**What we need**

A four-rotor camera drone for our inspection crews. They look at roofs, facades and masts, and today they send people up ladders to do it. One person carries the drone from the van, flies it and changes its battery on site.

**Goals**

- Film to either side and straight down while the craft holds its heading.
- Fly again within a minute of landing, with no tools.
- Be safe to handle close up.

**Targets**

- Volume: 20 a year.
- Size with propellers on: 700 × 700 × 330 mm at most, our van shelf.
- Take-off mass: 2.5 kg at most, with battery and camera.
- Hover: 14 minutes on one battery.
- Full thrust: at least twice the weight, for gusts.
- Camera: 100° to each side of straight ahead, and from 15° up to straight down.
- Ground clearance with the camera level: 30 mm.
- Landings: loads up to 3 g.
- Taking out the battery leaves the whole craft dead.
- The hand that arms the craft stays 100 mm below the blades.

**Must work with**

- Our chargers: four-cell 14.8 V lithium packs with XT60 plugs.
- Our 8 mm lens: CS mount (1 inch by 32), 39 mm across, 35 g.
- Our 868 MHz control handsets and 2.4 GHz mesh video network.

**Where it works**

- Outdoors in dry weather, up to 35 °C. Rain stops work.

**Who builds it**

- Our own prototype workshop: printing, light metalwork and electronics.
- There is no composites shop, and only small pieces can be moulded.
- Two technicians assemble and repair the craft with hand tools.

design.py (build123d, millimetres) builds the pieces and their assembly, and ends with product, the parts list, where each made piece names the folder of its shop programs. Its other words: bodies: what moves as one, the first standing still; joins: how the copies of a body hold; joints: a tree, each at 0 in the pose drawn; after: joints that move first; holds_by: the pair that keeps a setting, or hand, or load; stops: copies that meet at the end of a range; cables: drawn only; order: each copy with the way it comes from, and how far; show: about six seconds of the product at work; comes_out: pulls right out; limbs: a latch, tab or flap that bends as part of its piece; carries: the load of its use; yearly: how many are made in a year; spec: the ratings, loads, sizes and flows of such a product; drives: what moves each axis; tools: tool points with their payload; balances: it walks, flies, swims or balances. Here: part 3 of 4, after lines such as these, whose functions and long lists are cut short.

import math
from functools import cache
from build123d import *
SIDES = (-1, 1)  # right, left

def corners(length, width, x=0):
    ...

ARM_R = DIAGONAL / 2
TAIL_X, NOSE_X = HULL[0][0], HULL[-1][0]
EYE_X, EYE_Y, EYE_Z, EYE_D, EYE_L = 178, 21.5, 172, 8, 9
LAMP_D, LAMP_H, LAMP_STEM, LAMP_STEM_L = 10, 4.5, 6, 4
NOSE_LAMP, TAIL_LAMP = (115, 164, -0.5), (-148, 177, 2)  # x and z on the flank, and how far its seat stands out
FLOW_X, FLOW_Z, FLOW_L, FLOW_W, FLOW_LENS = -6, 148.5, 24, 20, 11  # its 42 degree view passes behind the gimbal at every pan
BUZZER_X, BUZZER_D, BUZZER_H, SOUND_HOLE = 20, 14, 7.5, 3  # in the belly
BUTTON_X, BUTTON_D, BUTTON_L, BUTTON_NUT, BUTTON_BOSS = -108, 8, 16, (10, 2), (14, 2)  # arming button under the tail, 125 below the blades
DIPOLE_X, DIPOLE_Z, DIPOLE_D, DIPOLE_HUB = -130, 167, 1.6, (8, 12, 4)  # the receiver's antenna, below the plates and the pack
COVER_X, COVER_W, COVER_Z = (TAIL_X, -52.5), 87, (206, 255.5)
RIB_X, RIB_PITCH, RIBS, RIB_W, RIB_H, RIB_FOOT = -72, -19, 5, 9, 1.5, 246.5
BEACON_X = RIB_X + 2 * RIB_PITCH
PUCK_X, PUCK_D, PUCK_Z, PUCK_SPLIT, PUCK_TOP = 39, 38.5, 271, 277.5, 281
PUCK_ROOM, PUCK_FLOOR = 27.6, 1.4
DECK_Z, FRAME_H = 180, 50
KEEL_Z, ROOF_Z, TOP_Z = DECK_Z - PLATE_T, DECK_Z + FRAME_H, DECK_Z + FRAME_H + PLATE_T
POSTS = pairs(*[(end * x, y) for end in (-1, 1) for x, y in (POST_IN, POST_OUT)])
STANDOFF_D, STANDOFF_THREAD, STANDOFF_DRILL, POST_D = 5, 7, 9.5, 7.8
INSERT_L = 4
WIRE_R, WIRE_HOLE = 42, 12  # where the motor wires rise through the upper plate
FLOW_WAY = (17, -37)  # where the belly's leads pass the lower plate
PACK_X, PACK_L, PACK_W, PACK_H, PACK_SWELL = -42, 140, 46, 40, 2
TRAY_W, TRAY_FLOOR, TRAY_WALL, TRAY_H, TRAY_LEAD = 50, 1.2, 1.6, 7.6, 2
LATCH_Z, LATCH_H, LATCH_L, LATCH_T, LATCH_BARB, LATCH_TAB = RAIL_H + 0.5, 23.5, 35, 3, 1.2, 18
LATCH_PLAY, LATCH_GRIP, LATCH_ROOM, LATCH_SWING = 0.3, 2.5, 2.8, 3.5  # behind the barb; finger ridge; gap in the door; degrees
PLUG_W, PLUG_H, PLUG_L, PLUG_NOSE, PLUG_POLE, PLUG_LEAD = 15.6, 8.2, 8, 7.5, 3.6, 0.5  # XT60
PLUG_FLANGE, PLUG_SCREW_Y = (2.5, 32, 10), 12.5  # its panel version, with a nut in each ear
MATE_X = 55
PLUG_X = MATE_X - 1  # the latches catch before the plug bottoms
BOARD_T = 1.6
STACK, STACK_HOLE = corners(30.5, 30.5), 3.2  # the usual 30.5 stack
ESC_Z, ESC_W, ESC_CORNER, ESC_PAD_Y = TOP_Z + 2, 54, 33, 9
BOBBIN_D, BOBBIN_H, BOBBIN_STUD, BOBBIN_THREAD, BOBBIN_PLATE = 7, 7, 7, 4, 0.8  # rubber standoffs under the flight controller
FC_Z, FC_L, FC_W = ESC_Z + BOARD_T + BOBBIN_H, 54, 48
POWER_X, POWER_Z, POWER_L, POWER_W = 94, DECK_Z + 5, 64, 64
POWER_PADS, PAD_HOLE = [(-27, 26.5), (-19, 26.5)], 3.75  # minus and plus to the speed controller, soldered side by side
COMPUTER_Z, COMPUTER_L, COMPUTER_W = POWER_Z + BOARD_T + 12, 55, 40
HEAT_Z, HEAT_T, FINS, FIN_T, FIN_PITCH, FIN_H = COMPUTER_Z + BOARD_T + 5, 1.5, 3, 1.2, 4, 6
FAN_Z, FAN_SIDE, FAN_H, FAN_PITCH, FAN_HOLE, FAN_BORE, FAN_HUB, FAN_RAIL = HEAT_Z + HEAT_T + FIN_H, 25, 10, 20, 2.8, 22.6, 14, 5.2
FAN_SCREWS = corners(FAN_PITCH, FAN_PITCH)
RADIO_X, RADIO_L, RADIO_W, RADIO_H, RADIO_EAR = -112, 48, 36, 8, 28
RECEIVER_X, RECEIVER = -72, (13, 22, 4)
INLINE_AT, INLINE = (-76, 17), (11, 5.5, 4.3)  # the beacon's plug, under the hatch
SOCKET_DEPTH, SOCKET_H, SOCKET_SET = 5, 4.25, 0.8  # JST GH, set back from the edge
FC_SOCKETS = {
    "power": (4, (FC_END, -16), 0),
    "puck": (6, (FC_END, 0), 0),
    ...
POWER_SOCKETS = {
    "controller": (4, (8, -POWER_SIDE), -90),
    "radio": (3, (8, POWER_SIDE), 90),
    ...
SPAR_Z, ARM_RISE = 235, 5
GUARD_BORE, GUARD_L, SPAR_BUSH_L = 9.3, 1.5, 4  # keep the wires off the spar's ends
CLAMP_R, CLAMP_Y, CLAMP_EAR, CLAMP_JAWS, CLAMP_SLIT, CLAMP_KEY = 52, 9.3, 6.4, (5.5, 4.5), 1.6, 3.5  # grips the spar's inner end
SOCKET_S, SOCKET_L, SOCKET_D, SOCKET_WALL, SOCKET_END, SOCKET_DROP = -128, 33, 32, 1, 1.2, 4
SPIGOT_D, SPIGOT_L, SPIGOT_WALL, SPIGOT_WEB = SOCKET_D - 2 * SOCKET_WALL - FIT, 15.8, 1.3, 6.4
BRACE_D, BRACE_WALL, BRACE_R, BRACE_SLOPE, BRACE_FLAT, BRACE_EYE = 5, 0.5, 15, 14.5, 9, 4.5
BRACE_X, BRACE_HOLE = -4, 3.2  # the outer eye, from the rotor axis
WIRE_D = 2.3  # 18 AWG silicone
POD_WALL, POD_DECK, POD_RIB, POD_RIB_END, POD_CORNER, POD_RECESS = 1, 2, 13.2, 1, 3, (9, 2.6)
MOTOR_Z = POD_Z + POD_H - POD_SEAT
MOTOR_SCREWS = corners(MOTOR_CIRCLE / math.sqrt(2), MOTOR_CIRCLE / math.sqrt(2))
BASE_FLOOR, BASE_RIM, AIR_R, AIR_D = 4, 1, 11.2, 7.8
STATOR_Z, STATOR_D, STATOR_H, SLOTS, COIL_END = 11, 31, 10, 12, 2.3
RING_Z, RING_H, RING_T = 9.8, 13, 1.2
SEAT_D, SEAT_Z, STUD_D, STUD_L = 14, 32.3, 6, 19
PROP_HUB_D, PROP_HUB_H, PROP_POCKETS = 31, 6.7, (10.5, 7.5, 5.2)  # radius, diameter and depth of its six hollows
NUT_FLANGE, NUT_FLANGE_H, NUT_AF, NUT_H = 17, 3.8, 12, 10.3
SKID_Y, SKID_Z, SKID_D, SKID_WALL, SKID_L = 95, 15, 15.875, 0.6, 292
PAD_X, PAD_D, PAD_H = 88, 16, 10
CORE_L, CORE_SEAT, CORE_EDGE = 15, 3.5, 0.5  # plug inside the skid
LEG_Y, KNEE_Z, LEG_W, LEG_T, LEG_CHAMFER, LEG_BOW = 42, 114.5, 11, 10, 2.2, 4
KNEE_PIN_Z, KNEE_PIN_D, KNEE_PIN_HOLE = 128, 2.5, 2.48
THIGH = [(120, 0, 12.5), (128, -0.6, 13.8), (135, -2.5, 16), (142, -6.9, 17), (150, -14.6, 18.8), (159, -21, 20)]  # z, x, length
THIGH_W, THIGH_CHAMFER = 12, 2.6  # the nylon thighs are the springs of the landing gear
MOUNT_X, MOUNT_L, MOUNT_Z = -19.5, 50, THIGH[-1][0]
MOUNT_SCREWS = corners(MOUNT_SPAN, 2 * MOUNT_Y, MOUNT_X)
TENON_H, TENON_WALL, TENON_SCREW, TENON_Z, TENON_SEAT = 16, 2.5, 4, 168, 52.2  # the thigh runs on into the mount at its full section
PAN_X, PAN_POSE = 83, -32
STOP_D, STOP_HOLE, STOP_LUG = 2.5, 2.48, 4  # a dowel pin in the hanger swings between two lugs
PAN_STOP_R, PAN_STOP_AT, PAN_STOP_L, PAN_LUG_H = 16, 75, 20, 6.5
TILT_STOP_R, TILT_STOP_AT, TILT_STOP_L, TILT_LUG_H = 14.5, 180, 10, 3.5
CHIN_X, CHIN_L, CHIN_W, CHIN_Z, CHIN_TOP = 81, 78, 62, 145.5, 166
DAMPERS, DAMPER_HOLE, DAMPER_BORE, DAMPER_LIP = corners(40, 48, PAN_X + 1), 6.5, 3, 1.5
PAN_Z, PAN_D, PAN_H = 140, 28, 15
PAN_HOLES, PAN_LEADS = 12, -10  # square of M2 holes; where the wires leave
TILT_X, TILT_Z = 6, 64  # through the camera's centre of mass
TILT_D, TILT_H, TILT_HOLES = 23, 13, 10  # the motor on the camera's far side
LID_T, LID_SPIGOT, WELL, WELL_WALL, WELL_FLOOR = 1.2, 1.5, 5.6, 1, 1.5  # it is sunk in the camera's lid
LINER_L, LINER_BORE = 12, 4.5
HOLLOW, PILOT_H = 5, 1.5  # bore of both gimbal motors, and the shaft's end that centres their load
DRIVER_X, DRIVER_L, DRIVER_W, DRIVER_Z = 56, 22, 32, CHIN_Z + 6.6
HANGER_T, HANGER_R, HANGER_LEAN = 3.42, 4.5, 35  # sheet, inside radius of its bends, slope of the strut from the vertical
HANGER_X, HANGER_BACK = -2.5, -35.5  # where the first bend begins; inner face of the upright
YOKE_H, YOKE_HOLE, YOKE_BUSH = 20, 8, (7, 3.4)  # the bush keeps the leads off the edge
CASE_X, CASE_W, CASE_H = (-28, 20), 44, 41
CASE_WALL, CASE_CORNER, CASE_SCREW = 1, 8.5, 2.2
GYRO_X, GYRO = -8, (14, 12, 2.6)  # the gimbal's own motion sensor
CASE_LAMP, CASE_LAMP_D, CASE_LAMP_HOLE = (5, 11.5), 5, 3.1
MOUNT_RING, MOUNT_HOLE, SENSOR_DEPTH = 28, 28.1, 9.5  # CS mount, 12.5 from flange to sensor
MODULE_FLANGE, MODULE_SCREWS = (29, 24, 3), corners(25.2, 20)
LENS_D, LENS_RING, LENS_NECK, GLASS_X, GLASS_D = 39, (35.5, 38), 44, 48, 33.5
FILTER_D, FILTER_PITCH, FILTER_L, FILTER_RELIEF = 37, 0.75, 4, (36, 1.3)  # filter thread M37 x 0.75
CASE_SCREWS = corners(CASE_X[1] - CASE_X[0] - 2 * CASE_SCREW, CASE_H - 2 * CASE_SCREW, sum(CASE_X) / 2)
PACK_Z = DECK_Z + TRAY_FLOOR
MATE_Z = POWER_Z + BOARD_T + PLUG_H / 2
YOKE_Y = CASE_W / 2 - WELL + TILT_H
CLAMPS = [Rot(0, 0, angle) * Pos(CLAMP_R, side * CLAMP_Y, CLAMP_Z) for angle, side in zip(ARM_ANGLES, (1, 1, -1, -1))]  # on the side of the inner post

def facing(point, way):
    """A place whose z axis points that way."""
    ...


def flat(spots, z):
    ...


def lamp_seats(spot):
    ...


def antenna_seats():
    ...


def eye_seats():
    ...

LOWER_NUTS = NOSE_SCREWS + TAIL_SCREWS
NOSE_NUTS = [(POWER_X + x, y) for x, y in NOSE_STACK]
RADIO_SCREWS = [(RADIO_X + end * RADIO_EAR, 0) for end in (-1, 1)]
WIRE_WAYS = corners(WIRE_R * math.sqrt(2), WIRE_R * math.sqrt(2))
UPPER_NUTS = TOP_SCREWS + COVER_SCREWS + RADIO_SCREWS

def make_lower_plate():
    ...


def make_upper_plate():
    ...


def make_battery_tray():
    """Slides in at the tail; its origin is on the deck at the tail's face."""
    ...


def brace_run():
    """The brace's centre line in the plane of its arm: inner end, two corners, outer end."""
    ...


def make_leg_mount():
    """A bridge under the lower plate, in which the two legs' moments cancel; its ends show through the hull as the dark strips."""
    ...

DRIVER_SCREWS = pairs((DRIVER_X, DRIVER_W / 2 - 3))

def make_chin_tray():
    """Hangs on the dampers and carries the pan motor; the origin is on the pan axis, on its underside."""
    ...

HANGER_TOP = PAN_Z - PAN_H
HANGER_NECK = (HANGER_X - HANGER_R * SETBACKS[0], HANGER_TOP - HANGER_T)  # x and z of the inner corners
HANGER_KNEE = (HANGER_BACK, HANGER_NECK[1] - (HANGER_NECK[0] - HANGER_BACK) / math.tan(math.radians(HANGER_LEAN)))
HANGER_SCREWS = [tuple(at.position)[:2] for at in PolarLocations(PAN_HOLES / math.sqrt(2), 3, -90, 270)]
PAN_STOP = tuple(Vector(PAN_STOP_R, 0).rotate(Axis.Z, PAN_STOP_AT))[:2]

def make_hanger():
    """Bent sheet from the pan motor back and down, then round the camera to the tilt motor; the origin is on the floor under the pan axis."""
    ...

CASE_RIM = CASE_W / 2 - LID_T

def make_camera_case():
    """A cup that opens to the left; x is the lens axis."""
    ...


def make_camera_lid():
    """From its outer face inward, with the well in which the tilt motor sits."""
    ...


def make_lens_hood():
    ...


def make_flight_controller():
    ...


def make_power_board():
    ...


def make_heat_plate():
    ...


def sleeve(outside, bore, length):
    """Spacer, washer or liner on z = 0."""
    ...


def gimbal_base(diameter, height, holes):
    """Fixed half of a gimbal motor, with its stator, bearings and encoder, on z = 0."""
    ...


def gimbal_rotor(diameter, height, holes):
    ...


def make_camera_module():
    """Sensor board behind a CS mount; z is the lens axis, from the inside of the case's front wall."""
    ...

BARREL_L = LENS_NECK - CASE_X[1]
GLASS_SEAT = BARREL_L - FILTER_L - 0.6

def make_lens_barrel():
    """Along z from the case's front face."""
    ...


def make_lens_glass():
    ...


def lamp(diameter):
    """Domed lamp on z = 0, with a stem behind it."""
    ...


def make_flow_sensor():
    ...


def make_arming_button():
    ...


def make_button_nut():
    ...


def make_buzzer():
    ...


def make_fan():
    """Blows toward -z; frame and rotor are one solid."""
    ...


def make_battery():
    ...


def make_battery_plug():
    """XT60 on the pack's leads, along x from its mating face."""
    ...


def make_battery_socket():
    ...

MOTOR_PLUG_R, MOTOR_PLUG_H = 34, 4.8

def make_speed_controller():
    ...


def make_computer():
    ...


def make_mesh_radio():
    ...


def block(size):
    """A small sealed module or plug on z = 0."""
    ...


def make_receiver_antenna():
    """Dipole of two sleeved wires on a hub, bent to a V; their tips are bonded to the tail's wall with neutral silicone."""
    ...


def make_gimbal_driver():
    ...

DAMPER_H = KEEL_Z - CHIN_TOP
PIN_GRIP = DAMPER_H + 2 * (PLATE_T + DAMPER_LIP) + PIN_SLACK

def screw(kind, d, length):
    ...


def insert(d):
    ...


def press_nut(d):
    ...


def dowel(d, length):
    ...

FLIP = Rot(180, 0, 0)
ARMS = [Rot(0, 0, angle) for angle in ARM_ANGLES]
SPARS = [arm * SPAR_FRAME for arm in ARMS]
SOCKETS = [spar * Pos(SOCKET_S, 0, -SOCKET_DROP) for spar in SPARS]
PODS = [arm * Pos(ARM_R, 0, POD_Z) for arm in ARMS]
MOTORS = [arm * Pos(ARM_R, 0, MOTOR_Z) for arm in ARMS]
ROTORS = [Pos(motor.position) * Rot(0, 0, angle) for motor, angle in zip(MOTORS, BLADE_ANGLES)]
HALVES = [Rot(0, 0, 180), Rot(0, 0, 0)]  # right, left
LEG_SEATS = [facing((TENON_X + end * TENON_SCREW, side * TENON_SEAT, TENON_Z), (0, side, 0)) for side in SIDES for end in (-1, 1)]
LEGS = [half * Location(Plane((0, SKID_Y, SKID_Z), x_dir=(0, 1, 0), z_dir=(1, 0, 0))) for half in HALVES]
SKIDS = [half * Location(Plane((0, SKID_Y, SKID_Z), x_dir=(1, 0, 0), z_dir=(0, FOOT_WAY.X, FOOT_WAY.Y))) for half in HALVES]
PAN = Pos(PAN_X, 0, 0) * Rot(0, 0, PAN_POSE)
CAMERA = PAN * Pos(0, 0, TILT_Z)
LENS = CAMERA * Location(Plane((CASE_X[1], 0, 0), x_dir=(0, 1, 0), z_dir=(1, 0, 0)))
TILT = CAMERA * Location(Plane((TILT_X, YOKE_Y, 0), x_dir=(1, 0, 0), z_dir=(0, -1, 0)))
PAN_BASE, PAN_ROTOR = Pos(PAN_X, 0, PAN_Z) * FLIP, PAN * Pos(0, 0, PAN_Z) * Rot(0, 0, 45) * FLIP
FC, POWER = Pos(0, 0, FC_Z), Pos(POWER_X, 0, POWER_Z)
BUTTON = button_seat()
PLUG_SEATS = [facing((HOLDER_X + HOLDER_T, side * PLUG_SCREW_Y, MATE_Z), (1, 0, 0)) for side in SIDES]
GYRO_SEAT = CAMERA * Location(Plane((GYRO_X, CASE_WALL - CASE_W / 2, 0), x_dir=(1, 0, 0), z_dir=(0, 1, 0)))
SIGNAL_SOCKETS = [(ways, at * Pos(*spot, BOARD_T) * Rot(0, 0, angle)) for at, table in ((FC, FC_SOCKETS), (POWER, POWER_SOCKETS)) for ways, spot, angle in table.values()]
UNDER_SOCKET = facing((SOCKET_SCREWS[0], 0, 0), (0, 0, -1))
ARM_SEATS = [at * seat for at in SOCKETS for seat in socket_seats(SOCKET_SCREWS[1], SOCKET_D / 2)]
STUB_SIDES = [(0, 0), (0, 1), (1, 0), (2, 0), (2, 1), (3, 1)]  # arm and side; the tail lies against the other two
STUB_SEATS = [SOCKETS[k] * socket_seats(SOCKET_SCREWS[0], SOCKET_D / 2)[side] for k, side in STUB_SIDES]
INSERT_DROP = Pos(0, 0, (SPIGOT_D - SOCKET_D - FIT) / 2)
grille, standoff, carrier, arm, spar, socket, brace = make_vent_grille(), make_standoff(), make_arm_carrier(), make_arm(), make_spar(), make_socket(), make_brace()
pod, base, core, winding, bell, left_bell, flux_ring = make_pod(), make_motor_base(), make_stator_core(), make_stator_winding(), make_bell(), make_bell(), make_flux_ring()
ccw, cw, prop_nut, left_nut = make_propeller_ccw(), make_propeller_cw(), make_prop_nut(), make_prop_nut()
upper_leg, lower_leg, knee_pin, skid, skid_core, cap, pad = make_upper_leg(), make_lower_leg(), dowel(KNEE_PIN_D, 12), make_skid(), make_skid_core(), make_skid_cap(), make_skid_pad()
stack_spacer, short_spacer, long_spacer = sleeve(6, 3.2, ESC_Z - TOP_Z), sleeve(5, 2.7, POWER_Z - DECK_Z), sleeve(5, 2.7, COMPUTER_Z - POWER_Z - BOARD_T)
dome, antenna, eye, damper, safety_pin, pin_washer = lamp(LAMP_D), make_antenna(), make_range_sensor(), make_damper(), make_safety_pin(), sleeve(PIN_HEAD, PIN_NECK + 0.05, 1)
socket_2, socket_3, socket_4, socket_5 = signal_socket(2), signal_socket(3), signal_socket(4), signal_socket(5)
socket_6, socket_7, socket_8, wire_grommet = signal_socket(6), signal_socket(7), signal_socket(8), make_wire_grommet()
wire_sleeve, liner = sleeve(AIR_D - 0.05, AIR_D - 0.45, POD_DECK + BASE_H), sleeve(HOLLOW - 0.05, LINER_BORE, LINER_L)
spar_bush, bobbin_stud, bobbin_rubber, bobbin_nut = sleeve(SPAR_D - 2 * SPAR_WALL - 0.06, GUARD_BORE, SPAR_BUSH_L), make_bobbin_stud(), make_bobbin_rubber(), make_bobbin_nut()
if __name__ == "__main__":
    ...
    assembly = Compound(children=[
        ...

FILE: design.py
        *[Pos(x, y, MOUNT_Z) * FLIP * insert(2.5) for x, y in MOUNT_SCREWS],  # Belly insert
        *[at * dome for at in (*lamp_seats(NOSE_LAMP), *lamp_seats(TAIL_LAMP), Pos(BEACON_X, 0, COVER_Z[1] + RIB_H))],  # Lamp
        *[at * antenna for at in antenna_seats()],  # Antenna
        *[at * insert(3) for at in antenna_seats()],  # Antenna insert
        *[at * Pos(0, 0, -1) * eye for at in eye_seats()],  # Range sensor
        Pos(FLOW_X, 0, FLOW_Z) * make_flow_sensor(),  # Flow sensor-1
        Pos(BUZZER_X, 0, FLOW_Z) * make_buzzer(),  # Buzzer-1
        BUTTON * make_arming_button(),  # Arming button-1
        BUTTON * Pos(0, 0, -BUTTON_BOSS[1]) * make_button_nut(),  # Button nut-1
        Pos(0, 0, KEEL_Z) * make_lower_plate(),  # Lower plate-1
        Pos(0, 0, ROOF_Z) * make_upper_plate(),  # Upper plate-1
        *[Pos(0, 0, DECK_Z) * half * carrier for half in HALVES],  # Arm carrier
        *[at * Pos(0, 0, CLAMP_JAWS[1]) * screw("cap", 2.5, 10) for at in CLAMPS],  # Clamp screw
        *[at * Pos(0, 0, -CLAMP_JAWS[0]) * FLIP * insert(2.5) for at in CLAMPS],  # Clamp insert
        *[Pos(x, y, DECK_Z) * standoff for x, y in POSTS],  # Standoff
        *[at * screw("button", 3, 6) for at in [Pos(x, y, KEEL_Z) * FLIP for x, y in POSTS] + [Pos(x, y, TOP_Z) for x, y in POSTS]],  # Frame screw
        *[Pos(x, y, DECK_Z) * press_nut(2.5) for x, y in LOWER_NUTS],  # Deck nut
        *[Pos(x, y, KEEL_Z) * FLIP * press_nut(2.5) for x, y in NOSE_NUTS],  # Keel nut
        *[Pos(x, y, ROOF_Z) * FLIP * press_nut(2.5) for x, y in UPPER_NUTS],  # Roof nut
        *[Pos(x, y, ROOF_Z) * FLIP * press_nut(3) for x, y in STACK],  # Stack nut
        *[Pos(spot) * wire_grommet for spot in flat(WIRE_WAYS, TOP_Z) + flat([FLOW_WAY], DECK_Z)],  # Wire grommet
        *[Pos(x, y, TOP_Z) * stack_spacer for x, y in STACK],  # Stack spacer
        Pos(0, 0, ESC_Z) * make_speed_controller(),  # Speed controller-1
        *[Pos(x, y, ESC_Z + BOARD_T) * bobbin_stud for x, y in STACK],  # Bobbin stud
        *[Pos(x, y, ESC_Z + BOARD_T) * bobbin_rubber for x, y in STACK],  # Bobbin rubber
        *[Pos(x, y, ESC_Z + BOARD_T) * bobbin_nut for x, y in STACK],  # Bobbin nut
        FC * make_flight_controller(),  # Flight controller-1
        *[Pos(x, y, FC_Z + BOARD_T) * screw("button", 3, 5) for x, y in STACK],  # Stack screw
        POWER * make_power_board(),  # Power board-1
        *[at * socket_2 for ways, at in SIGNAL_SOCKETS if ways == 2],  # Two-way socket
        *[at * socket_3 for ways, at in SIGNAL_SOCKETS if ways == 3],  # Three-way socket
        *[at * socket_4 for ways, at in SIGNAL_SOCKETS if ways == 4],  # Four-way socket
        *[at * socket_5 for ways, at in SIGNAL_SOCKETS if ways == 5],  # Five-way socket
        *[at * socket_6 for ways, at in SIGNAL_SOCKETS if ways == 6],  # Six-way socket
        *[at * socket_7 for ways, at in SIGNAL_SOCKETS if ways == 7],  # Seven-way socket
        *[at * socket_8 for ways, at in SIGNAL_SOCKETS if ways == 8],  # Eight-way socket
        Pos(MATE_X, 0, MATE_Z) * make_battery_socket(),  # Battery socket-1
        *[Pos(x, y, z) * short_spacer for z in (DECK_Z, COMPUTER_Z + BOARD_T) for x, y in NOSE_NUTS],  # Short spacer
        *[Pos(x, y, POWER_Z + BOARD_T) * long_spacer for x, y in NOSE_NUTS],  # Long spacer
        Pos(POWER_X, 0, COMPUTER_Z) * make_computer(),  # Computer-1
        Pos(POWER_X, 0, HEAT_Z) * make_heat_plate(),  # Heat plate-1
        *[Pos(x, y, HEAT_Z + HEAT_T) * screw("cap", 2.5, 30) for x, y in NOSE_NUTS],  # Computer screw
        Pos(POWER_X, 0, FAN_Z) * make_fan(),  # Fan-1
        *[Pos(POWER_X + x, y, FAN_Z + FAN_H) * screw("cap", 2.5, 16) for x, y in FAN_SCREWS],  # Fan screw
        Pos(RADIO_X, 0, TOP_Z) * make_mesh_radio(),  # Mesh radio-1
        *[Pos(x, y, TOP_Z + 2) * screw("cap", 2.5, 6) for x, y in RADIO_SCREWS],  # Radio screw
        Pos(RECEIVER_X, 0, TOP_Z) * block(RECEIVER),  # Receiver-1
        Pos(DIPOLE_X, 0, DIPOLE_Z) * make_receiver_antenna(),  # Receiver antenna-1
        Pos(*INLINE_AT, TOP_Z) * block(INLINE),  # Beacon plug-1
        Pos(TAIL_X, 0, DECK_Z) * make_battery_tray(),  # Battery tray-1
        Pos(PACK_X, 0, PACK_Z) * make_battery(),  # Battery-1
        Pos(PLUG_X, 0, MATE_Z) * make_battery_plug(),  # Battery plug-1
        *[at * screw("cap", 2.5, 6) for at in PLUG_SEATS],  # Plug screw
        *[at * arm for at in SPARS],  # Arm
        *[at * spar for at in SPARS],  # Spar
        *[at * facing((-SPAR_BUSH_L / 2, 0, 0), (1, 0, 0)) * spar_bush for at in SPARS],  # Spar bush
        *[at * socket for at in SOCKETS],  # Socket
        *[at * screw("button", 3, 5) for at in ARM_SEATS],  # Arm screw
        *[at * INSERT_DROP * insert(3) for at in ARM_SEATS],  # Arm insert
        *[at * screw("button", 3, 5) for at in STUB_SEATS],  # Stub screw
        *[at * INSERT_DROP * insert(3) for at in STUB_SEATS],  # Stub insert
        *[at * Pos(brace_run()[1]) * brace for at in ARMS],  # Brace
        *[at * UNDER_SOCKET * Pos(0, 0, SPIGOT_D / 2 - 0.15) * insert(3) for at in SOCKETS],  # Brace insert
        *[at * UNDER_SOCKET * Pos(0, 0, SOCKET_D / 2 + 2 * BRACE_WALL) * screw("button", 3, 6) for at in SOCKETS],  # Brace screw
        *[at * pod for at in PODS],  # Pod
        *[at * Pos(BRACE_X, 0, -2 * BRACE_WALL) * FLIP * screw("button", 3, 5) for at in PODS],  # Pod screw
        *[at * base for at in MOTORS],  # Motor base
        *[at * Pos(x, y, -POD_DECK) * FLIP * screw("cap", 3, 6) for at in MOTORS for x, y in MOTOR_SCREWS],  # Motor screw
        *[at * Pos(AIR_R, 0, -POD_DECK) * wire_sleeve for at in MOTORS],  # Wire sleeve
        *[at * Pos(0, 0, STATOR_Z) * core for at in MOTORS],  # Stator core
        *[at * Pos(0, 0, STATOR_Z) * winding for at in MOTORS],  # Stator winding
        *[at * bell for at in ROTORS[:2]],  # Bell
        *[at * left_bell for at in ROTORS[2:]],  # Left-hand bell
        *[at * Pos(0, 0, RING_Z) * flux_ring for at in ROTORS],  # Flux ring
        *[at * Pos(0, 0, SEAT_Z) * ccw for at in ROTORS[:2]],  # Propeller CCW
        *[at * Pos(0, 0, SEAT_Z) * cw for at in ROTORS[2:]],  # Propeller CW
        *[at * Pos(0, 0, SEAT_Z + PROP_HUB_H) * prop_nut for at in ROTORS[:2]],  # Propeller nut
        *[at * Pos(0, 0, SEAT_Z + PROP_HUB_H) * left_nut for at in ROTORS[2:]],  # Left-hand nut
        Pos(0, 0, KEEL_Z) * make_leg_mount(),  # Leg mount-1
        *[Pos(x, y, KEEL_Z) * insert(3) for x, y in MOUNT_SCREWS],  # Mount insert
        *[Pos(x, y, DECK_Z) * screw("button", 3, 5) for x, y in MOUNT_SCREWS],  # Mount screw
        *[at * Pos(0, 0, LEG_Y + THIGH_W / 2 - TENON_SEAT) * insert(3) for at in LEG_SEATS],  # Leg insert
        *[at * screw("button", 3, 8) for at in LEG_SEATS],  # Leg screw
        *[Pos(0, side * LEG_Y, THIGH[0][0]) * upper_leg for side in SIDES],  # Upper leg
        *[at * lower_leg for at in LEGS],  # Lower leg
        *[facing((-7, side * LEG_Y, KNEE_PIN_Z), (1, 0, 0)) * knee_pin for side in SIDES],  # Knee pin
        *[at * skid for at in SKIDS],  # Skid
        *[at * skid_core for at in SKIDS],  # Skid core
        *[at * Pos(0, 0, -CORE_SEAT) * FLIP * screw("cap", 4, 20) for at in SKIDS],  # Skid screw
        *[facing((x, y, SKID_Z), (x, 0, 0)) * cap for x, y in corners(SKID_L, 2 * SKID_Y)],  # Skid cap
        *[Pos(x, y, 0) * pad for x, y in corners(2 * PAD_X, 2 * SKID_Y)],  # Skid pad
        Pos(PAN_X, 0, CHIN_Z) * make_chin_tray(),  # Chin tray-1
        *[Pos(x, y, CHIN_TOP + DAMPER_H / 2) * damper for x, y in DAMPERS],  # Damper
        *[Pos(x, y, DECK_Z + DAMPER_LIP - PIN_GRIP) * safety_pin for x, y in DAMPERS[::3]],  # Safety pin
        *[Pos(x, y, DECK_Z + DAMPER_LIP) * pin_washer for x, y in DAMPERS[::3]],  # Pin washer
        Pos(DRIVER_X, 0, DRIVER_Z) * make_gimbal_driver(),  # Gimbal driver-1
        *[Pos(x, y, DRIVER_Z + BOARD_T) * screw("pan", 2.2, 6.5) for x, y in DRIVER_SCREWS],  # Driver screw
        PAN_BASE * gimbal_base(PAN_D, PAN_H, PAN_HOLES),  # Pan motor base-1
        PAN_ROTOR * gimbal_rotor(PAN_D, PAN_H, PAN_HOLES),  # Pan motor rotor-1
        *[PAN_BASE * Pos(x, y, -2) * FLIP * screw("pan", 2, 4) for x, y in corners(PAN_HOLES, PAN_HOLES)],  # Pan screw
        PAN * make_hanger(),  # Hanger-1
        *[PAN * Pos(x, y, HANGER_TOP - HANGER_T) * FLIP * screw("pan", 2, 6) for x, y in HANGER_SCREWS],  # Hanger screw

        PAN * Pos(*PAN_STOP, HANGER_TOP - HANGER_T) * dowel(STOP_D, PAN_STOP_L),  # Pan stop pin-1
        TILT * Pos(-TILT_STOP_R, 0, -HANGER_T) * dowel(STOP_D, TILT_STOP_L),  # Tilt stop pin-1
        TILT * gimbal_base(TILT_D, TILT_H, TILT_HOLES),  # Tilt motor base-1
        TILT * gimbal_rotor(TILT_D, TILT_H, TILT_HOLES),  # Tilt motor rotor-1
        *[at * Pos(0, 0, height + PILOT_H - LINER_L) * liner for at, height in ((PAN_ROTOR, PAN_H), (TILT, TILT_H))],  # Shaft liner
        TILT * Pos(0, 0, -HANGER_T) * sleeve(YOKE_HOLE - 0.05, *YOKE_BUSH),  # Yoke bush-1
        *[TILT * Pos(x, y, -HANGER_T) * FLIP * screw("pan", 2, 6) for x, y in corners(TILT_HOLES, TILT_HOLES)],  # Yoke screw
        *[TILT * Pos(x, y, TILT_H + WELL_FLOOR) * screw("pan", 2, 4) for x, y in corners(TILT_HOLES, TILT_HOLES)],  # Tilt screw
        CAMERA * make_camera_case(),  # Camera case-1
        TILT * Pos(-TILT_X, 0, TILT_H - WELL) * make_camera_lid(),  # Camera lid-1
        *[TILT * Pos(x - TILT_X, y, TILT_H - WELL) * FLIP * screw("pan", 2, 5) for x, y in CASE_SCREWS],  # Lid screw
        LENS * Pos(0, 0, -CASE_WALL) * make_camera_module(),  # Camera module-1
        *[LENS * Pos(x, y, 0) * screw("pan", 2, 4) for x, y in MODULE_SCREWS],  # Module screw
        GYRO_SEAT * block(GYRO),  # Gimbal sensor-1
        LENS * make_lens_barrel(),  # Lens barrel-1
        LENS * Pos(0, 0, LENS_RING[0] - CASE_X[1]) * sleeve(LENS_D, LENS_D - 2, LENS_RING[1] - LENS_RING[0]),  # Focus ring-1
        LENS * Pos(0, 0, GLASS_SEAT) * make_lens_glass(),  # Lens glass-1
        LENS * Pos(0, 0, BARREL_L) * make_lens_hood(),  # Lens hood-1
        CAMERA * facing((CASE_LAMP[0], -CASE_W / 2, CASE_LAMP[1]), (0, -1, 0)) * lamp(CASE_LAMP_D),  # Camera lamp-1
    ])


# Names of copies
def copies(name, *numbers):
    return [f"{name}-{k}" for k in numbers]


def batch(name, count, k=0):
    """The k-th run of so many copies."""
    return copies(name, *range(k * count + 1, (k + 1) * count + 1))


def xyz(v):
    return [round(c, 3) for c in v]


def way(place, local=(0, 0, 1)):
    """A direction of that place."""
    return xyz((place * Pos(*local)).position - place.position)


def made(name, material, finish, **more):
    return {name: {"folder": name.lower().replace(" ", "_"), "material": material, "finish": finish, **more}}


def thread(male, d, pitch, start, end):
    return {"male": male, "d": d, "pitch": pitch, "from": xyz(start), "to": xyz(end)}


def tapped(spots, z0, z1):
    """M2 holes along z."""
    return [thread(False, 2, 0.4, (x, y, z0), (x, y, z1)) for x, y in spots]


def unit(name, grams, finish, material="ABS", **more):
    return {"bought": name, "grams": grams, "finish": finish, "material": material, **more}


def joined(first, others, how):
    return [[first, other, how] for other in others]


def put(names, source, travel):
    return {"put": names if isinstance(names, list) else [names], "from": xyz(source), "travel": travel}


def put_each(names, places, travel, local=(0, 0, 1)):
    return [put(name, way(at, local), travel) for name, at in zip(names, places)]


def group(name, *steps):
    return {"group": name, "steps": list(steps)}


ABOVE, BELOW, AHEAD, BEHIND = (0, 0, 1), (0, 0, -1), (1, 0, 0), (-1, 0, 0)
PROPELLERS = copies("Propeller CCW", 1, 2) + copies("Propeller CW", 1, 2)
BELLS = batch("Bell", 2) + batch("Left-hand bell", 2)
NUTS = batch("Propeller nut", 2) + batch("Left-hand nut", 2)
CARRIERS = copies("Arm carrier", 1, 2, 2, 1)  # of arms 1 to 4
GRILLE_SHELLS = ["Tail-1"] * 2 + ["Lower shell-1"] * 4
LAMP_SHELLS = ["Nose-1"] * 2 + ["Tail-1"] * 2 + ["Ribbed cover-1"]
CONTROLLER_SOCKETS = [*batch("Four-way socket", 3), "Five-way socket-1", "Six-way socket-1", "Seven-way socket-1", "Eight-way socket-1"]
SUPPLY_SOCKETS = [*batch("Two-way socket", 2), "Three-way socket-1", "Four-way socket-4", "Six-way socket-2", "Seven-way socket-2"]


def stub_copies(name, k):
    """The copies on one arm's stub, and their places."""
    numbers = [i for i, (arm, _) in enumerate(STUB_SIDES) if arm == k]
    return [f"{name}-{i + 1}" for i in numbers], [STUB_SEATS[i] for i in numbers]


def arm_joins(k):
    n = k + 1
    return [
        *joined(CARRIERS[k], [*stub_copies("Stub insert", k)[0], f"Brace insert-{n}", f"Clamp insert-{n}"], "press"),
        *joined(f"Arm-{n}", batch("Arm insert", 2, k), "press"),
        *joined(f"Spar-{n}", [f"Arm-{n}", f"Pod-{n}", f"Spar bush-{n}"], "glue"),
        [CARRIERS[k], f"Spar-{n}", "clamp"],
        [f"Motor base-{n}", f"Wire sleeve-{n}", "glue"],
    ]


def leg_joins(k):
    n = k + 1
    return [
        *joined(f"Upper leg-{n}", batch("Leg insert", 2, k), "press"),
        [f"Upper leg-{n}", f"Lower leg-{n}", "glue"],
        [f"Lower leg-{n}", f"Knee pin-{n}", "press"],
        *joined(f"Skid-{n}", [f"Skid core-{n}", *copies("Skid pad", n, n + 2), *copies("Skid cap", n, n + 2)], "glue"),
    ]


def carrier_steps(half):
    steps = [put(f"Arm carrier-{half + 1}", ABOVE, 10)]
    for k in [k for k in range(4) if CARRIERS[k] == f"Arm carrier-{half + 1}"]:
        steps += [*put_each(*stub_copies("Stub insert", k), 8), put(f"Brace insert-{k + 1}", way(SOCKETS[k], BELOW), 8)]
        steps += [put(f"Clamp insert-{k + 1}", BELOW, 6), put(f"Clamp screw-{k + 1}", ABOVE, 15)]  # left slack until the spar is in
    return [group(f"carrier {half + 1}", *steps), put(f"@carrier {half + 1}", ABOVE, 60)]


def leg_steps(k):
    n, down = k + 1, way(SKIDS[k], BELOW)
    skid = group(f"skid {n}", put(f"Skid-{n}", ABOVE, 10), put(f"Skid core-{n}", AHEAD, SKID_L / 2 + 20), put(f"Skid cap-{n}", BEHIND, 15), put(f"Skid cap-{n + 2}", AHEAD, 15), put(copies("Skid pad", n, n + 2), BELOW, 10))
    leg = group(f"leg {n}", put(f"Lower leg-{n}", ABOVE, 10), put(f"Upper leg-{n}", ABOVE, 25), put(f"Knee pin-{n}", AHEAD, 20), put(batch("Leg insert", 2, k), (0, SIDES[k], 0), 8), skid, put(f"@skid {n}", down, 15), put(f"Skid screw-{n}", down, 30))
    return [leg, put(f"@leg {n}", BELOW, 40), put(batch("Leg screw", 2, k), (0, SIDES[k], 0), 30)]


def arm_steps(k):
    n, out, seats = k + 1, way(SPARS[k], AHEAD), ARM_SEATS[2 * k:2 * k + 2]
    motor = [*[f"{name}-{n}" for name in ("Motor base", "Stator core", "Stator winding", "Flux ring")], BELLS[k]]
    arm = group(
        f"arm {n}", put(f"Arm-{n}", ABOVE, 10), *put_each(batch("Arm insert", 2, k), seats, 8), put(f"Socket-{n}", out, 120), *put_each(batch("Arm screw", 2, k), seats, 10),
        put(f"Spar-{n}", out, 165), put(f"Spar bush-{n}", out, 6), put(f"Pod-{n}", out, 30), put(motor, ABOVE, 10), put(batch("Motor screw", 4, k), BELOW, 25), put(f"Wire sleeve-{n}", BELOW, 30),
    )
    screws = put_each(*stub_copies("Stub screw", k), 10)
    return [arm, put(f"@arm {n}", out, 70), *screws, put(f"Brace-{n}", BELOW, 15), put(f"Brace screw-{n}", way(SOCKETS[k], BELOW), 10), put(f"Pod screw-{n}", BELOW, 10)]


LEFT, FORWARD = way(PAN, (0, 1, 0)), way(PAN, AHEAD)  # of the camera
RIGHT, BACKWARD = way(PAN, (0, -1, 0)), way(PAN, BEHIND)
GIMBAL_STEPS = [
    put("Hanger-1", ABOVE, 10),
    put("Pan stop pin-1", ABOVE, 6),
    put("Tilt stop pin-1", LEFT, 12),
    put("Yoke bush-1", LEFT, 6),
    put(["Pan motor base-1", "Pan motor rotor-1"], ABOVE, 10),
    put(batch("Hanger screw", 3), BELOW, 10),
    put("Shaft liner-1", ABOVE, 20),
    group(
        "camera",
        put("Camera case-1", ABOVE, 10),
        {"put": ["Camera module-1"], "path": [xyz(Vector(BACKWARD) * 5), xyz(Vector(LEFT) * 50)]},
        put(batch("Module screw", 4), FORWARD, 8),
        put("Gimbal sensor-1", LEFT, 45),
        put("Camera lamp-1", RIGHT, 6),
        group("lid", put("Camera lid-1", ABOVE, 10), put(["Tilt motor base-1", "Tilt motor rotor-1"], LEFT, 10), put(batch("Tilt screw", 4), RIGHT, 8), put("Shaft liner-2", RIGHT, 15)),
        put("@lid", LEFT, 10),
        put(batch("Lid screw", 4), LEFT, 10),
        put(["Lens barrel-1", "Focus ring-1", "Lens glass-1"], FORWARD, 10),
        put("Lens hood-1", FORWARD, 10),
    ),
    put("@camera", FORWARD, 60),
    put(batch("Yoke screw", 4), LEFT, 10),
    put("Chin tray-1", ABOVE, 10),
    put(batch("Pan screw", 4), ABOVE, 30),
    put("Gimbal driver-1", ABOVE, 25),
    put(batch("Driver screw", 2), ABOVE, 25),
    put(batch("Damper", 4), ABOVE, 10),
]


LATCHES = ("right latch", "left latch")


def latch(name, side):
    """The tray's spring arm on that side, which a finger presses inward."""
    ys = sorted(side * y for y in (TRAY_W / 2 - LATCH_T - 0.2, TRAY_W / 2 + LATCH_T))
    box = [[-LATCH_TAB - 1, ys[0], LATCH_Z - 0.2], [LATCH_L - 0.2, ys[1], LATCH_Z + LATCH_H + 0.2]]
    return {"name": name, "of": "Battery tray-1", "box": box, "at": [TAIL_X + LATCH_L, side * (TRAY_W - LATCH_T) / 2, DECK_Z + LATCH_Z], "axis": [0, 0, side], "range": [0, LATCH_SWING]}


def spin(turns):
    """Rotors 1 and 2 turn anticlockwise, 3 and 4 clockwise."""
    return {f"rotor {k + 1}": hand * 360 * turns for k, hand in enumerate((1, 1, -1, -1))}


GREY, BLACK = "#b9bbbd paint", "black plastic"
PRINTED = {GREY: ["Upper shell", "Lower shell", "Nose", "Tail", "Ribbed cover", "Mast", "Puck lid", "Arm", "Battery tray", "Upper leg", "Chin tray", "Arm carrier"], "#55585c plastic": ["Vent grille"], BLACK: ["Leg mount", "Camera lid"]}
AL, SOFT_AL, ANODISED, BLACK_AL = "aluminium 6061-T6", "aluminium 5052-H32", "#c4c6c8 anodised", "#161616 anodised"
DARK, BOBBIN = "blackened steel", "rubber buffer mount 7 x 7 M3, stud 7 mm and tapped hole"
MOTOR = "brushless outrunner motor 3110, 600 rpm/V, 16.8 V 21 A, balanced, sold in pairs with a right-hand and a left-hand M6 stud"
PROP = "three-blade propeller 11.5 x 4.8, moulded in glass-filled nylon, balanced, with a self-tightening M6 hub, "
RIGHT_PROP, LEFT_PROP = PROP + "right-hand", PROP + "left-hand"  # each fits only the motor that tightens it
STUD, HUB_THREAD = thread(True, STUD_D, 1, (0, 0, SEAT_Z), (0, 0, SEAT_Z + STUD_L)), thread(False, STUD_D, 1, (0, 0, 0), (0, 0, NUT_H))
THRUST, LANDING = 13, 45  # newtons: one rotor at full throttle; a landing at 3 g, less the weight


# Cables
def lead(d, finish, *corners, bodies=("frame",)):
    """A cable that runs straight from corner to corner, with round bends; a corner (x, y, z, n) lies on the n-th of the bodies."""
    points, owners = [Vector(*tuple(c)[:3]) for c in corners], [bodies[(*c, 0)[3]] for c in corners]
    runs = [(b - a).normalized() for a, b in zip(points, points[1:])]
    through = [(owners[0], points[0], runs[0])]
    for owner, point, before, after in zip(owners[1:], points[1:], runs, runs[1:]):
        tangent = BEND * d * math.tan(math.radians(before.get_angle(after)) / 2)
        through += [(owner, point - before * tangent, before), (owner, point + after * tangent, after)] if tangent > 0.1 else [(owner, point, after)]
    through.append((owners[-1], points[-1], runs[-1]))
    return {"d": d, "finish": finish, "through": [[owner, xyz(point), xyz(run)] for owner, point, run in through]}


def spot(place, x=0, y=0, z=0):
    return tuple((place * Pos(x, y, z)).position)


def plug(board, name, out=1.5, across=0):
    """Where the wires leave a signal plug, or a point further out."""
    _, mouth, angle = (FC_SOCKETS if board is FC else POWER_SOCKETS)[name]
    return spot(board * Pos(*mouth, BOARD_T + SOCKET_H / 2) * Rot(0, 0, angle), out, across)


def motor_wire(k, across):
    """From the speed controller down through the upper plate, along the spar and up into the winding."""
    plug_z, drop = ESC_Z + BOARD_T + MOTOR_PLUG_H / 2, WIRE_R
    axis = [(r, SPAR_Z + (r - ARM_R) * math.tan(math.radians(ARM_RISE))) for r in (drop, ARM_R + AIR_R)]
    run = [(MOTOR_PLUG_R, plug_z), (drop, plug_z), *axis, (ARM_R + AIR_R, MOTOR_Z + STATOR_Z - COIL_END - 0.3)]
    return lead(WIRE_D, "black rubber", *[spot(ARMS[k], r, across, z) for r, z in run])


def into(seat, depth, run=7):
    """The last two corners of a lead that ends so far behind that seat."""
    return spot(seat, z=-depth - run), spot(seat, z=-depth)


def twisted(d, colours, pads, *corners):
    """Two leads from their pads along one path, wound round each other."""
    middle = (Vector(pads[0]) + Vector(pads[1])) / 2
    path = FilletPolyline(middle, *corners, radius=TWIST_BEND, mode=Mode.PRIVATE).wire()
    arm, steps, strands = (Vector(pads[0]) - middle).normalized(), TWIST_STEPS, []
    for k in range(steps + 1):
        run = path % (k / steps)
        arm = (arm - run * arm.dot(run)).normalized()
        reach = max(d / 2 + 0.05, (Vector(pads[0]) - middle).length * (1 - k / 6))
        strands.append([path @ (k / steps) + arm.rotate(Axis((0, 0, 0), run), TWIST * min(1, k / (steps - 2))) * side * reach for side in (1, -1)])
    return [
        {"d": d, "finish": colour, "through": [["frame", xyz(p), xyz((after - before).normalized())] for before, p, after in zip(points[:1] + points, points, points[1:] + points[-1:])]}
        for colour, points in zip(colours, zip(*strands))
    ]


def on_hanger(x, y, z, body=1):
    return (*spot(PAN, x, y, z), body)


def down_the_hanger(across):
    """A lead's corners through the pan motor and the hanger's slot, and down the back of the strut."""
    neck = HANGER_NECK[1] - 3.6
    behind = HANGER_NECK[0] - (HANGER_T + LEAD_GAP) / math.cos(math.radians(HANGER_LEAN)) - 3.6 * math.tan(math.radians(HANGER_LEAN))
    return [spot(PAN, 0, across, PAN_Z + 6), on_hanger(0, across, neck), on_hanger(behind, across, neck), on_hanger(LEAD_X, across, HANGER_KNEE[1] + 1.6)]


def into_the_camera(across, up):
    """On from there round the yoke and through the tilt motor."""
    outside, z = YOKE_Y + HANGER_T + LEAD_GAP, TILT_Z + up
    return [*down_the_hanger(across), on_hanger(LEAD_X, across, z), on_hanger(LEAD_X, outside, z), on_hanger(TILT_X, outside, z), on_hanger(TILT_X, CASE_RIM - 6, z, 2)]


def down_the_tail(side, across, x, y=16):
    """From the flight controller to a place beside the battery bay's rail."""
    return [plug(FC, "tail", across=across), plug(FC, "tail", 14, across), (-70, side * y, 239 - across), (x + 24, side * 32, 233), (x, side * 33, 198)]


BEND, HEAVY, CAMERA_LEAD, SIGNAL, THIN = 3.3, 3.6, 1.8, 1.4, 1.1  # bend radius in diameters; 12 AWG, twenty micro-coaxial cores, bundle, pair or coaxial
TWIST, TWIST_STEPS, TWIST_BEND = 840, 20, 20  # degrees; the heavy pair passes under the compass, where 60 A leave a seventh of the earth's field
LEAD_GAP = 1.8
LEAD_X = HANGER_BACK - HANGER_T - LEAD_GAP
PORT_Z, PORT_FRONT, PORT_REAR = COMPUTER_Z + BOARD_T + 1.75, POWER_X + COMPUTER_L / 2, POWER_X - COMPUTER_L / 2  # the computer's sockets
DRIVER_PORT, DRIVER_PORT_Z = DRIVER_X + DRIVER_L / 2, DRIVER_Z + BOARD_T + 1.5
RADIO_Z, ESC_LEAD_Z, TRUNK_Z = TOP_Z + RADIO_H / 2, ESC_Z + BOARD_T + HEAVY / 2, plug(POWER, "radio")[2]
INLINE_Z, DIPOLE_LEAD_Z = TOP_Z + INLINE[2] / 2, DIPOLE_Z + DIPOLE_HUB[2] + 4.5
SENSOR_BACK = CASE_X[1] - CASE_WALL - SENSOR_DEPTH - BOARD_T
GIMBAL = ("frame", "hanger", "camera")
RED, WIRE = "red rubber", "black rubber"

# Most leads hold several cores and are drawn as one
# Supply rails
#   14.8 V: 4S pack with its own fuse, XT60, power board, a twisted 12 AWG pair to the speed controller. Pulling the tray cuts it.
#     18 A in hover; the flight controller reads the current and holds it to 60 A, also on a full pack. Mesh radio: 0.25 A, behind a 1 A fuse.
#   5 V, 2 A, for flight: a converter of its own behind a 1 A fuse; flight controller, receiver and puck, 0.5 A.
#     Beacon, tail lamps, buzzer and flow sensor hang on it through 2.2 ohm and a resettable fuse, so that a short there leaves it standing.
#   5 V, 2.5 A: converter behind a 2 A fuse; computer with fan and range sensors, 1.5 A; nose lamps behind a 0.25 A fuse.
#   12 V, 2.5 A: converter behind a 4 A fuse; gimbal driver, 2 A at most, on two contacts each way. It sags to 11.3 V on an empty pack.
#   3.3 V: regulator on the flight controller for its own chips; the computer feeds the camera, the gimbal driver its sensor.
# Drivers and inputs
#   Rotor motors, 21 A each at most: one 45 A channel of the speed controller, by three 18 AWG wires whose 2 mm plugs pass the spar one by one.
#   Speed controller: four throttle lines from the flight controller, and its current reading back, on a seven-way ribbon with a ground at each edge.
#   Pan and tilt motors with their encoders: gimbal driver, 1 A each; the tilt motor's round loom passes through the pan motor.
#     Landing interlock: under 1 m on the belly's range sensor, and in every automatic landing, the tilt is driven level and held there until the craft stands.
#   Gimbal sensor, in the camera: straight to the gimbal driver, by four wires through both motors.
#   Camera: the computer, by a micro-coaxial bundle through both motors; its slim plug, 4 across, is fed through first, endwise.
#   The computer also reads the range sensors, the radio and the gimbal driver.
#   Flight controller: one socket each for puck and receiver, one for flow sensor and buzzer, whose supply wires are spliced, one for beacon, tail lamps and button. Nose lamps: power board.
#   Arming button: let out, it shuts the throttle lines' gate and the gimbal's converter, whatever the processor does.
#     The processor arms only if the button goes in after power-up. The rotors start, and are killed, by radio; if the link is lost, it lands and stops.
# Puck, nose and cover have service loops, so that their plugs are made before they close.
CABLES = [
    *[motor_wire(k, across * (WIRE_D + 0.1)) for k in range(4) for across in (-1, 0, 1)],
    *[lead(HEAVY, colour, (PACK_X + PACK_L / 2, side * PLUG_POLE, MATE_Z), (PLUG_X - PLUG_L, side * PLUG_POLE, MATE_Z), bodies=("pack",)) for side, colour in zip(SIDES, (WIRE, RED))],
    *twisted(HEAVY, (WIRE, RED), [spot(POWER, *pad, BOARD_T) for pad in POWER_PADS], (POWER_X - 23, POWER_PADS[0][1], 224), (46, ESC_PAD_Y, ESC_LEAD_Z + 2), (ESC_W / 2 - 4, ESC_PAD_Y, ESC_LEAD_Z)),
    lead(0.8, WIRE, plug(FC, "esc"), plug(FC, "esc", 6), (*plug(FC, "esc", 6)[:2], ESC_LEAD_Z), (*plug(FC, "esc", SOCKET_SET)[:2], ESC_LEAD_Z)),
    lead(SIGNAL, WIRE, plug(POWER, "controller"), plug(POWER, "controller", 10), (85, -32, 226), (60, -19, 240.5), plug(FC, "power", 14), plug(FC, "power")),
    lead(SIGNAL, WIRE, plug(FC, "computer"), plug(FC, "computer", 14), (54, 2.5, 241), (56, 4, PORT_Z), (PORT_REAR, 4, PORT_Z)),
    lead(SIGNAL, WIRE, plug(FC, "puck", across=0.8), plug(FC, "puck", 24, 0.8), (80, 0, 238), (80, -10, 232), (PUCK_X + 12, -3, 237), (PUCK_X, -0.8, 237), (PUCK_X, -0.8, PUCK_Z + PUCK_FLOOR)),
    *[
        lead(THIN, colour, plug(FC, "receiver", across=side), plug(FC, "receiver", 10, side), (-52, -6 - side, TOP_Z + 2), (RECEIVER_X + RECEIVER[0] / 2, -6 - side, TOP_Z + 2))
        for side, colour in zip(SIDES, (RED, WIRE))
    ],
    lead(
        THIN, WIRE, *[(x, y, TOP_Z + 2) for x, y in ((RECEIVER_X, -RECEIVER[1] / 2), (RECEIVER_X, -24), (-92, -27))],
        (-116, -30, 198), (-116, -30, DIPOLE_LEAD_Z), (DIPOLE_X, 0, DIPOLE_LEAD_Z), (DIPOLE_X, 0, DIPOLE_Z + DIPOLE_HUB[2]),
    ),
    lead(THIN, WIRE, plug(FC, "belly", across=2.5), plug(FC, "belly", 12, 2.5), (-3.5, -36, 211), *[(FLOW_WAY[0] + 2, FLOW_WAY[1], z) for z in (193, 165)], (BUZZER_X, 0, 165), (BUZZER_X, 0, FLOW_Z + BUZZER_H)),
    lead(THIN, WIRE, *[(POWER_X, -y, z) for y, z in ((FAN_SIDE / 2, FAN_Z + 1), (25, FAN_Z + 1), (25, PORT_Z), (13, PORT_Z))]),
    lead(SIGNAL, WIRE, plug(FC, "belly"), plug(FC, "belly", 12), (-6, -36, 210), (*FLOW_WAY, 192), (*FLOW_WAY, 168), (FLOW_X, -20, FLOW_Z + 2.5), (FLOW_X, -FLOW_W / 2, FLOW_Z + 2.5)),
    lead(THIN, WIRE, plug(FC, "tail", across=-3), plug(FC, "tail", 12, -3), (-60, INLINE_AT[1], INLINE_Z), (INLINE_AT[0] + INLINE[0] / 2, INLINE_AT[1], INLINE_Z)),
    lead(
        THIN, WIRE, *[(INLINE_AT[0] - INLINE[0] / 2 - run, INLINE_AT[1], z) for run, z in ((0, INLINE_Z), (4, INLINE_Z), (4, 243), (58, 243))],
        (-139.5, 0, 243), (BEACON_X, 0, 243), (BEACON_X, 0, COVER_Z[1] + RIB_H - LAMP_STEM_L),
    ),
    lead(THIN, WIRE, *down_the_tail(1, -0.5, -108, 12), (-108, 33, 175), *into(BUTTON, BUTTON_L, 4.2)),
    *[lead(THIN, WIRE, *down_the_tail(side, -1.8 * side, -128), *into(seat, LAMP_STEM_L)) for side, seat in zip(SIDES, lamp_seats(TAIL_LAMP))],
    *[
        lead(THIN, WIRE, plug(POWER, name), plug(POWER, name, 8), (152, side * 31, 187), (152, side * 28, 175), *into(seat, LAMP_STEM_L, 7))
        for name, side, seat in zip(("right lamp", "left lamp"), SIDES, lamp_seats(NOSE_LAMP))
    ],
    lead(SIGNAL, WIRE, plug(POWER, "computer"), plug(POWER, "computer", 9), (*plug(POWER, "computer", 9)[:2], PORT_Z), (PORT_FRONT, plug(POWER, "computer")[1], PORT_Z)),
    *[
        lead(THIN, WIRE, *into(seat, EYE_L + 1, 38)[::-1], (130, side * EYE_Y, 183), (170, side * 12, 183), (168, side * 10, 194), (140, side * 10, PORT_Z), (PORT_FRONT, side * 10, PORT_Z))
        for side, seat in zip(SIDES, eye_seats())
    ],
    *[
        lead(SIGNAL, colour, plug(POWER, "gimbal", across=side), plug(POWER, "gimbal", 9, side), *[(x, plug(POWER, "gimbal", across=side)[1], z) for x, z in ((135, 172), (100, 172), (80, DRIVER_PORT_Z), (DRIVER_PORT, DRIVER_PORT_Z))])
        for side, colour in zip(SIDES, (RED, WIRE))
    ],
    lead(SIGNAL, WIRE, plug(POWER, "radio"), plug(POWER, "radio", 12), (70, 53, TRUNK_Z), (-60, 53, TRUNK_Z), (-104, 38, 200), (-104, 30, RADIO_Z), (-104, RADIO_W / 2, RADIO_Z)),
    lead(SIGNAL, WIRE, (PORT_REAR, -8, PORT_Z), (59.5, -8, PORT_Z), (61, -36, 197), (60, -53, TRUNK_Z), (-60, -53, TRUNK_Z), (-104, -38, 200), (-104, -30, RADIO_Z), (-104, -RADIO_W / 2, RADIO_Z)),
    *[
        lead(THIN, WIRE, *[(x, side * y, z) for x, y, z in ((RADIO_X - RADIO_L / 2, 12, RADIO_Z), (-144, 12, RADIO_Z), (-144, 12, 248), (-100, 12, 248), (-100, 25, 248), (-146, 25, 245))], *into(seat, INSERT_L + 1, 9))
        for side, seat in zip(SIDES, antenna_seats())
    ],
    *[lead(THIN, WIRE, (DRIVER_PORT, y, DRIVER_PORT_Z), (PAN_X + PAN_LEADS, y, DRIVER_PORT_Z), (PAN_X + PAN_LEADS, y, PAN_Z)) for y in (-1.2, 0, 1.2)],
    lead(
        SIGNAL, WIRE, (DRIVER_PORT, 6, DRIVER_PORT_Z), spot(PAN, 0, 1.5, DRIVER_PORT_Z), *down_the_hanger(1.5)[:-1],
        on_hanger(LEAD_X + 3, 3.5, 84), on_hanger(LEAD_X + 1, 18, 78), on_hanger(-26, YOKE_Y - 1.5, 75), on_hanger(TILT_X - 9.5, YOKE_Y - 1.5, TILT_Z + 6.5), bodies=GIMBAL,
    ),
    lead(
        1, WIRE, (DRIVER_PORT, 3.5, DRIVER_PORT_Z), spot(PAN, 0, 0.25, DRIVER_PORT_Z), *into_the_camera(0.25, 1.3),
        *[on_hanger(x, y, TILT_Z + z, 2) for x, y, z in ((TILT_X, 8, 1.3), (GYRO_X, 8, 4), (GYRO_X, CASE_WALL + GYRO[2] - CASE_W / 2, 4))], bodies=GIMBAL,
    ),
    lead(
        CAMERA_LEAD, WIRE, (PORT_FRONT, -2, PORT_Z), (138, -2, PORT_Z), (138, -2, 171), spot(PAN, 0, -1.25, 171), *into_the_camera(-1.25, -1.25),
        *[on_hanger(x, y, TILT_Z - 1.25, 2) for x, y in ((TILT_X, 8), (-12, 8), (-12, -5), (SENSOR_BACK - 1.2, -5))], bodies=GIMBAL,
    ),
    lead(0.8, WIRE, *[spot(CAMERA, x, y, CASE_LAMP[1]) for x, y in ((SENSOR_BACK, -10), (CASE_LAMP[0], -10), (CASE_LAMP[0], 2 - CASE_W / 2))], bodies=("camera",)),
]

product = {
    "name": "Quadrotor camera drone",
    "yearly": 20,
    "balances": True,
    "pieces": {
        **{name: entry for finish, names in PRINTED.items() for piece in names for name, entry in made(piece, "PA12", finish).items()},
        **made("Lower plate", AL, "aluminium"),
        **made("Upper plate", AL, "aluminium"),
        **made("Standoff", AL, "aluminium", threads=[thread(False, 3, 0.5, (0, 0, z), (0, 0, abs(z - STANDOFF_THREAD))) for z in (0, FRAME_H)]),
        **made("Spar", AL, "aluminium"),
        **made("Socket", AL, BLACK_AL),
        **made("Brace", SOFT_AL, GREY),
        **made("Pod", AL, BLACK_AL),
        **made("Hanger", SOFT_AL, BLACK_AL),
        **made("Lower leg", "aluminium 7075-T6", ANODISED),
        **made("Skid", AL, ANODISED),
        **made("Skid core", AL, "aluminium"),
        **made("Skid cap", "rubber EPDM", "#7d7f82 rubber"),
        **made("Skid pad", "rubber EPDM", "#7d7f82 rubber"),
        **made("Camera case", AL, BLACK_AL),
        **made("Lens hood", AL, ANODISED),
        **made("Heat plate", AL, "aluminium"),
        **made("Flight controller", "FR4", "green plastic"),
        **made("Power board", "FR4", "green plastic"),
        "Battery": unit("lithium polymer pack 4S 14.8 V 6000 mAh 25C with protection board, 80 A fuse and thermistor", 550, "#2b4a8c plastic"),
        "Battery plug": unit("XT60E panel plug 60 A, female, with two M2.5 nuts", 5.5, "yellow plastic", "PA6", threads=[thread(False, 2.5, 0.45, (-PLUG_L, y, 0), (PLUG_FLANGE[0] - PLUG_L, y, 0)) for y in (-PLUG_SCREW_Y, PLUG_SCREW_Y)]),
        "Battery socket": unit("XT60PW board connector 60 A, male", 4, "yellow plastic", "PA6"),
        "Two-way socket": unit("JST GH 2-way socket with plug", 0.2, "white plastic", "PA6"),
        "Three-way socket": unit("JST GH 3-way socket with plug", 0.25, "white plastic", "PA6"),
        "Four-way socket": unit("JST GH 4-way socket with plug", 0.3, "white plastic", "PA6"),
        "Five-way socket": unit("JST GH 5-way socket with plug", 0.35, "white plastic", "PA6"),
        "Six-way socket": unit("JST GH 6-way socket with plug", 0.4, "white plastic", "PA6"),
        "Seven-way socket": unit("JST GH 7-way socket with plug", 0.45, "white plastic", "PA6"),
        "Eight-way socket": unit("JST GH 8-way socket with plug", 0.5, "white plastic", "PA6"),
        "Speed controller": unit("four-channel brushless speed controller 4 x 45 A, 14.8 V, with current sensor", 28, BLACK, "FR4"),
        "Computer": unit("single-board computer 5 V 6 W with camera port and Ethernet", 30, "green plastic", "FR4"),
        "Mesh radio": unit("mesh radio module 2.4 GHz, 9 to 24 V 3 W, two antenna ports", 22, "aluminium", AL),
        "Receiver": unit("control receiver 868 MHz 5 V with U.FL antenna socket", 2, BLACK, "FR4"),
        "Receiver antenna": unit("T dipole 868 MHz of sleeved wire, with coaxial lead", 2.5, BLACK, "PVC", flexible=True),
        "Beacon plug": unit("JST GH 2-way in-line socket with plug", 0.3, "white plastic", "PA6"),
        "Navigation module": unit("GNSS receiver with patch antenna and compass, 5 V", 8, "#c9b48a plastic", "FR4"),
        "Flow sensor": unit("optical flow and range sensor, 5 V", 4, BLACK),
        "Range sensor": unit("time-of-flight range sensor 8 mm, 5 V", 1, "#dfe3ea plastic"),
        "Lamp": unit("LED position lamp 10 mm, 5 V 0.2 W", 0.6, "#fffff0 plastic", "PC"),
        "Camera lamp": unit("LED tally lamp 5 mm, 3.3 V 0.02 W", 0.1, "#fffff0 plastic", "PC"),
        "Antenna": unit("rod antenna 2.4 GHz with coaxial lead", 2, GREY, threads=[thread(True, 3, 0.5, (0, 0, 0), (0, 0, -INSERT_L - 1))]),
        "Arming button": unit("latching push button 8 mm, 30 V 0.1 A", 2, BLACK_AL, AL, threads=[thread(True, BUTTON_D, 0.75, (0, 0, 0), (0, 0, -BUTTON_L))]),
        "Button nut": unit("panel nut M8 x 0.75, 10 across flats", 0.6, "nickel", "brass C360", threads=[thread(False, BUTTON_D, 0.75, (0, 0, 0), (0, 0, -BUTTON_NUT[1]))]),
        "Buzzer": unit("piezo buzzer 14 mm with driver, 5 V 10 mA, 85 dB", 1.2, BLACK),
        "Fan": unit("axial fan 25 x 25 x 10, 5 V 0.6 W, 4 m3/h", 7.8, BLACK, "PBT-GF30"),
        "Gimbal driver": unit("two-axis gimbal controller board 12 V, 2 x 1 A, with motion sensor port", 5, "green plastic", "FR4"),
        "Gimbal sensor": unit("gyro and accelerometer board for the gimbal controller, 3.3 V", 0.8, "green plastic", "FR4"),
        "Pan motor base": unit("gimbal motor 2206 with 5 mm hollow shaft and encoder, 12 V 3 W", 17, BLACK_AL, AL, threads=tapped(corners(PAN_HOLES, PAN_HOLES), 0, 3)),
        "Pan motor rotor": unit("gimbal motor 2206 with 5 mm hollow shaft and encoder, 12 V 3 W", 12, BLACK_AL, AL, threads=tapped(corners(PAN_HOLES, PAN_HOLES), PAN_H, PAN_H - 3)),
        "Tilt motor base": unit("gimbal motor 1806 with 5 mm hollow shaft and encoder, 12 V 2 W", 11, BLACK_AL, AL, threads=tapped(corners(TILT_HOLES, TILT_HOLES), 0, 3)),
        "Tilt motor rotor": unit("gimbal motor 1806 with 5 mm hollow shaft and encoder, 12 V 2 W", 8, BLACK_AL, AL, threads=tapped(corners(TILT_HOLES, TILT_HOLES), TILT_H, TILT_H - 3)),
        "Camera module": unit("camera module 12 MP with CS mount and micro-coaxial lead, 3.3 V 1 W", 12, BLACK_AL, AL, threads=[*tapped(MODULE_SCREWS, 0, -3), thread(False, 25.4, 0.794, (0, 0, 3), (0, 0, -3))]),
        "Lens barrel": unit("CS lens 8 mm f/1.4", 22, BLACK_AL, AL, threads=[thread(True, 25.4, 0.794, (0, 0, -2), (0, 0, 2)), thread(False, FILTER_D, FILTER_PITCH, (0, 0, BARREL_L), (0, 0, GLASS_SEAT))]),
        "Focus ring": unit("CS lens 8 mm f/1.4", 1, ANODISED, AL),
        "Lens glass": unit("CS lens 8 mm f/1.4", 12, "#4a4c66 plastic", "glass"),
        "Motor base": unit(MOTOR, 12, BLACK_AL, AL, threads=[thread(False, 3, 0.5, (x, y, 0), (x, y, BASE_FLOOR)) for x, y in MOTOR_SCREWS]),
        "Stator core": unit(MOTOR, 23, "#55585c paint", "electrical steel M270-35A"),
        "Stator winding": unit(MOTOR, 14, "copper", "copper"),
        "Flux ring": unit(MOTOR, 17, "nickel", "mild steel S235"),
        **{name: unit(MOTOR, 16, BLACK_AL, AL, threads=[STUD]) for name in ("Bell", "Left-hand bell")},
        "Propeller CCW": unit(RIGHT_PROP, 24, "#b9bbbd plastic", "PA6-GF30"),
        "Propeller nut": unit(RIGHT_PROP, 3.5, BLACK_AL, AL, threads=[HUB_THREAD]),
        "Propeller CW": unit(LEFT_PROP, 24, "#b9bbbd plastic", "PA6-GF30"),
        "Left-hand nut": unit(LEFT_PROP, 3.5, BLACK_AL, AL, threads=[HUB_THREAD]),
        "Damper": unit("gimbal damper ball, silicone 30 Shore A", 0.8, "black rubber", "silicone"),
        "Safety pin": unit("gimbal anti-drop pin", 0.2, BLACK, "PA6"),
        "Pin washer": unit("push-on washer for anti-drop pin", 0.05, BLACK, "PA6", flexible=True),
        "Wire grommet": unit("rubber grommet for a 12 mm hole, 12 x 8, 1.5 mm panel", 0.91, "black rubber", "rubber", flexible=True),
        "Wire sleeve": unit("nylon insulating sleeve 7.8 x 9", 0.06, BLACK, "PA6"),
        "Spar bush": unit("nylon insulating sleeve 10 x 4", 0.05, BLACK, "PA6"),
        "Shaft liner": unit("nylon insulating sleeve 5 x 12", 0.05, BLACK, "PA6"),
        "Yoke bush": unit("nylon insulating sleeve 8 x 3.4", 0.04, BLACK, "PA6"),
        "Stack spacer": unit("nylon spacer 6 x 3.2 x 2", 0.05, "white plastic", "PA6"),
        "Bobbin stud": unit(BOBBIN, 0.5, "zinc steel", "zinc steel", threads=[thread(True, 3, 0.5, (0, 0, 0), (0, 0, -BOBBIN_STUD))]),
        "Bobbin rubber": unit(BOBBIN, 0.2, "black rubber", "rubber"),
        "Bobbin nut": unit(BOBBIN, 0.45, "zinc steel", "zinc steel", threads=[thread(False, 3, 0.5, (0, 0, BOBBIN_H), (0, 0, BOBBIN_H - BOBBIN_THREAD))]),
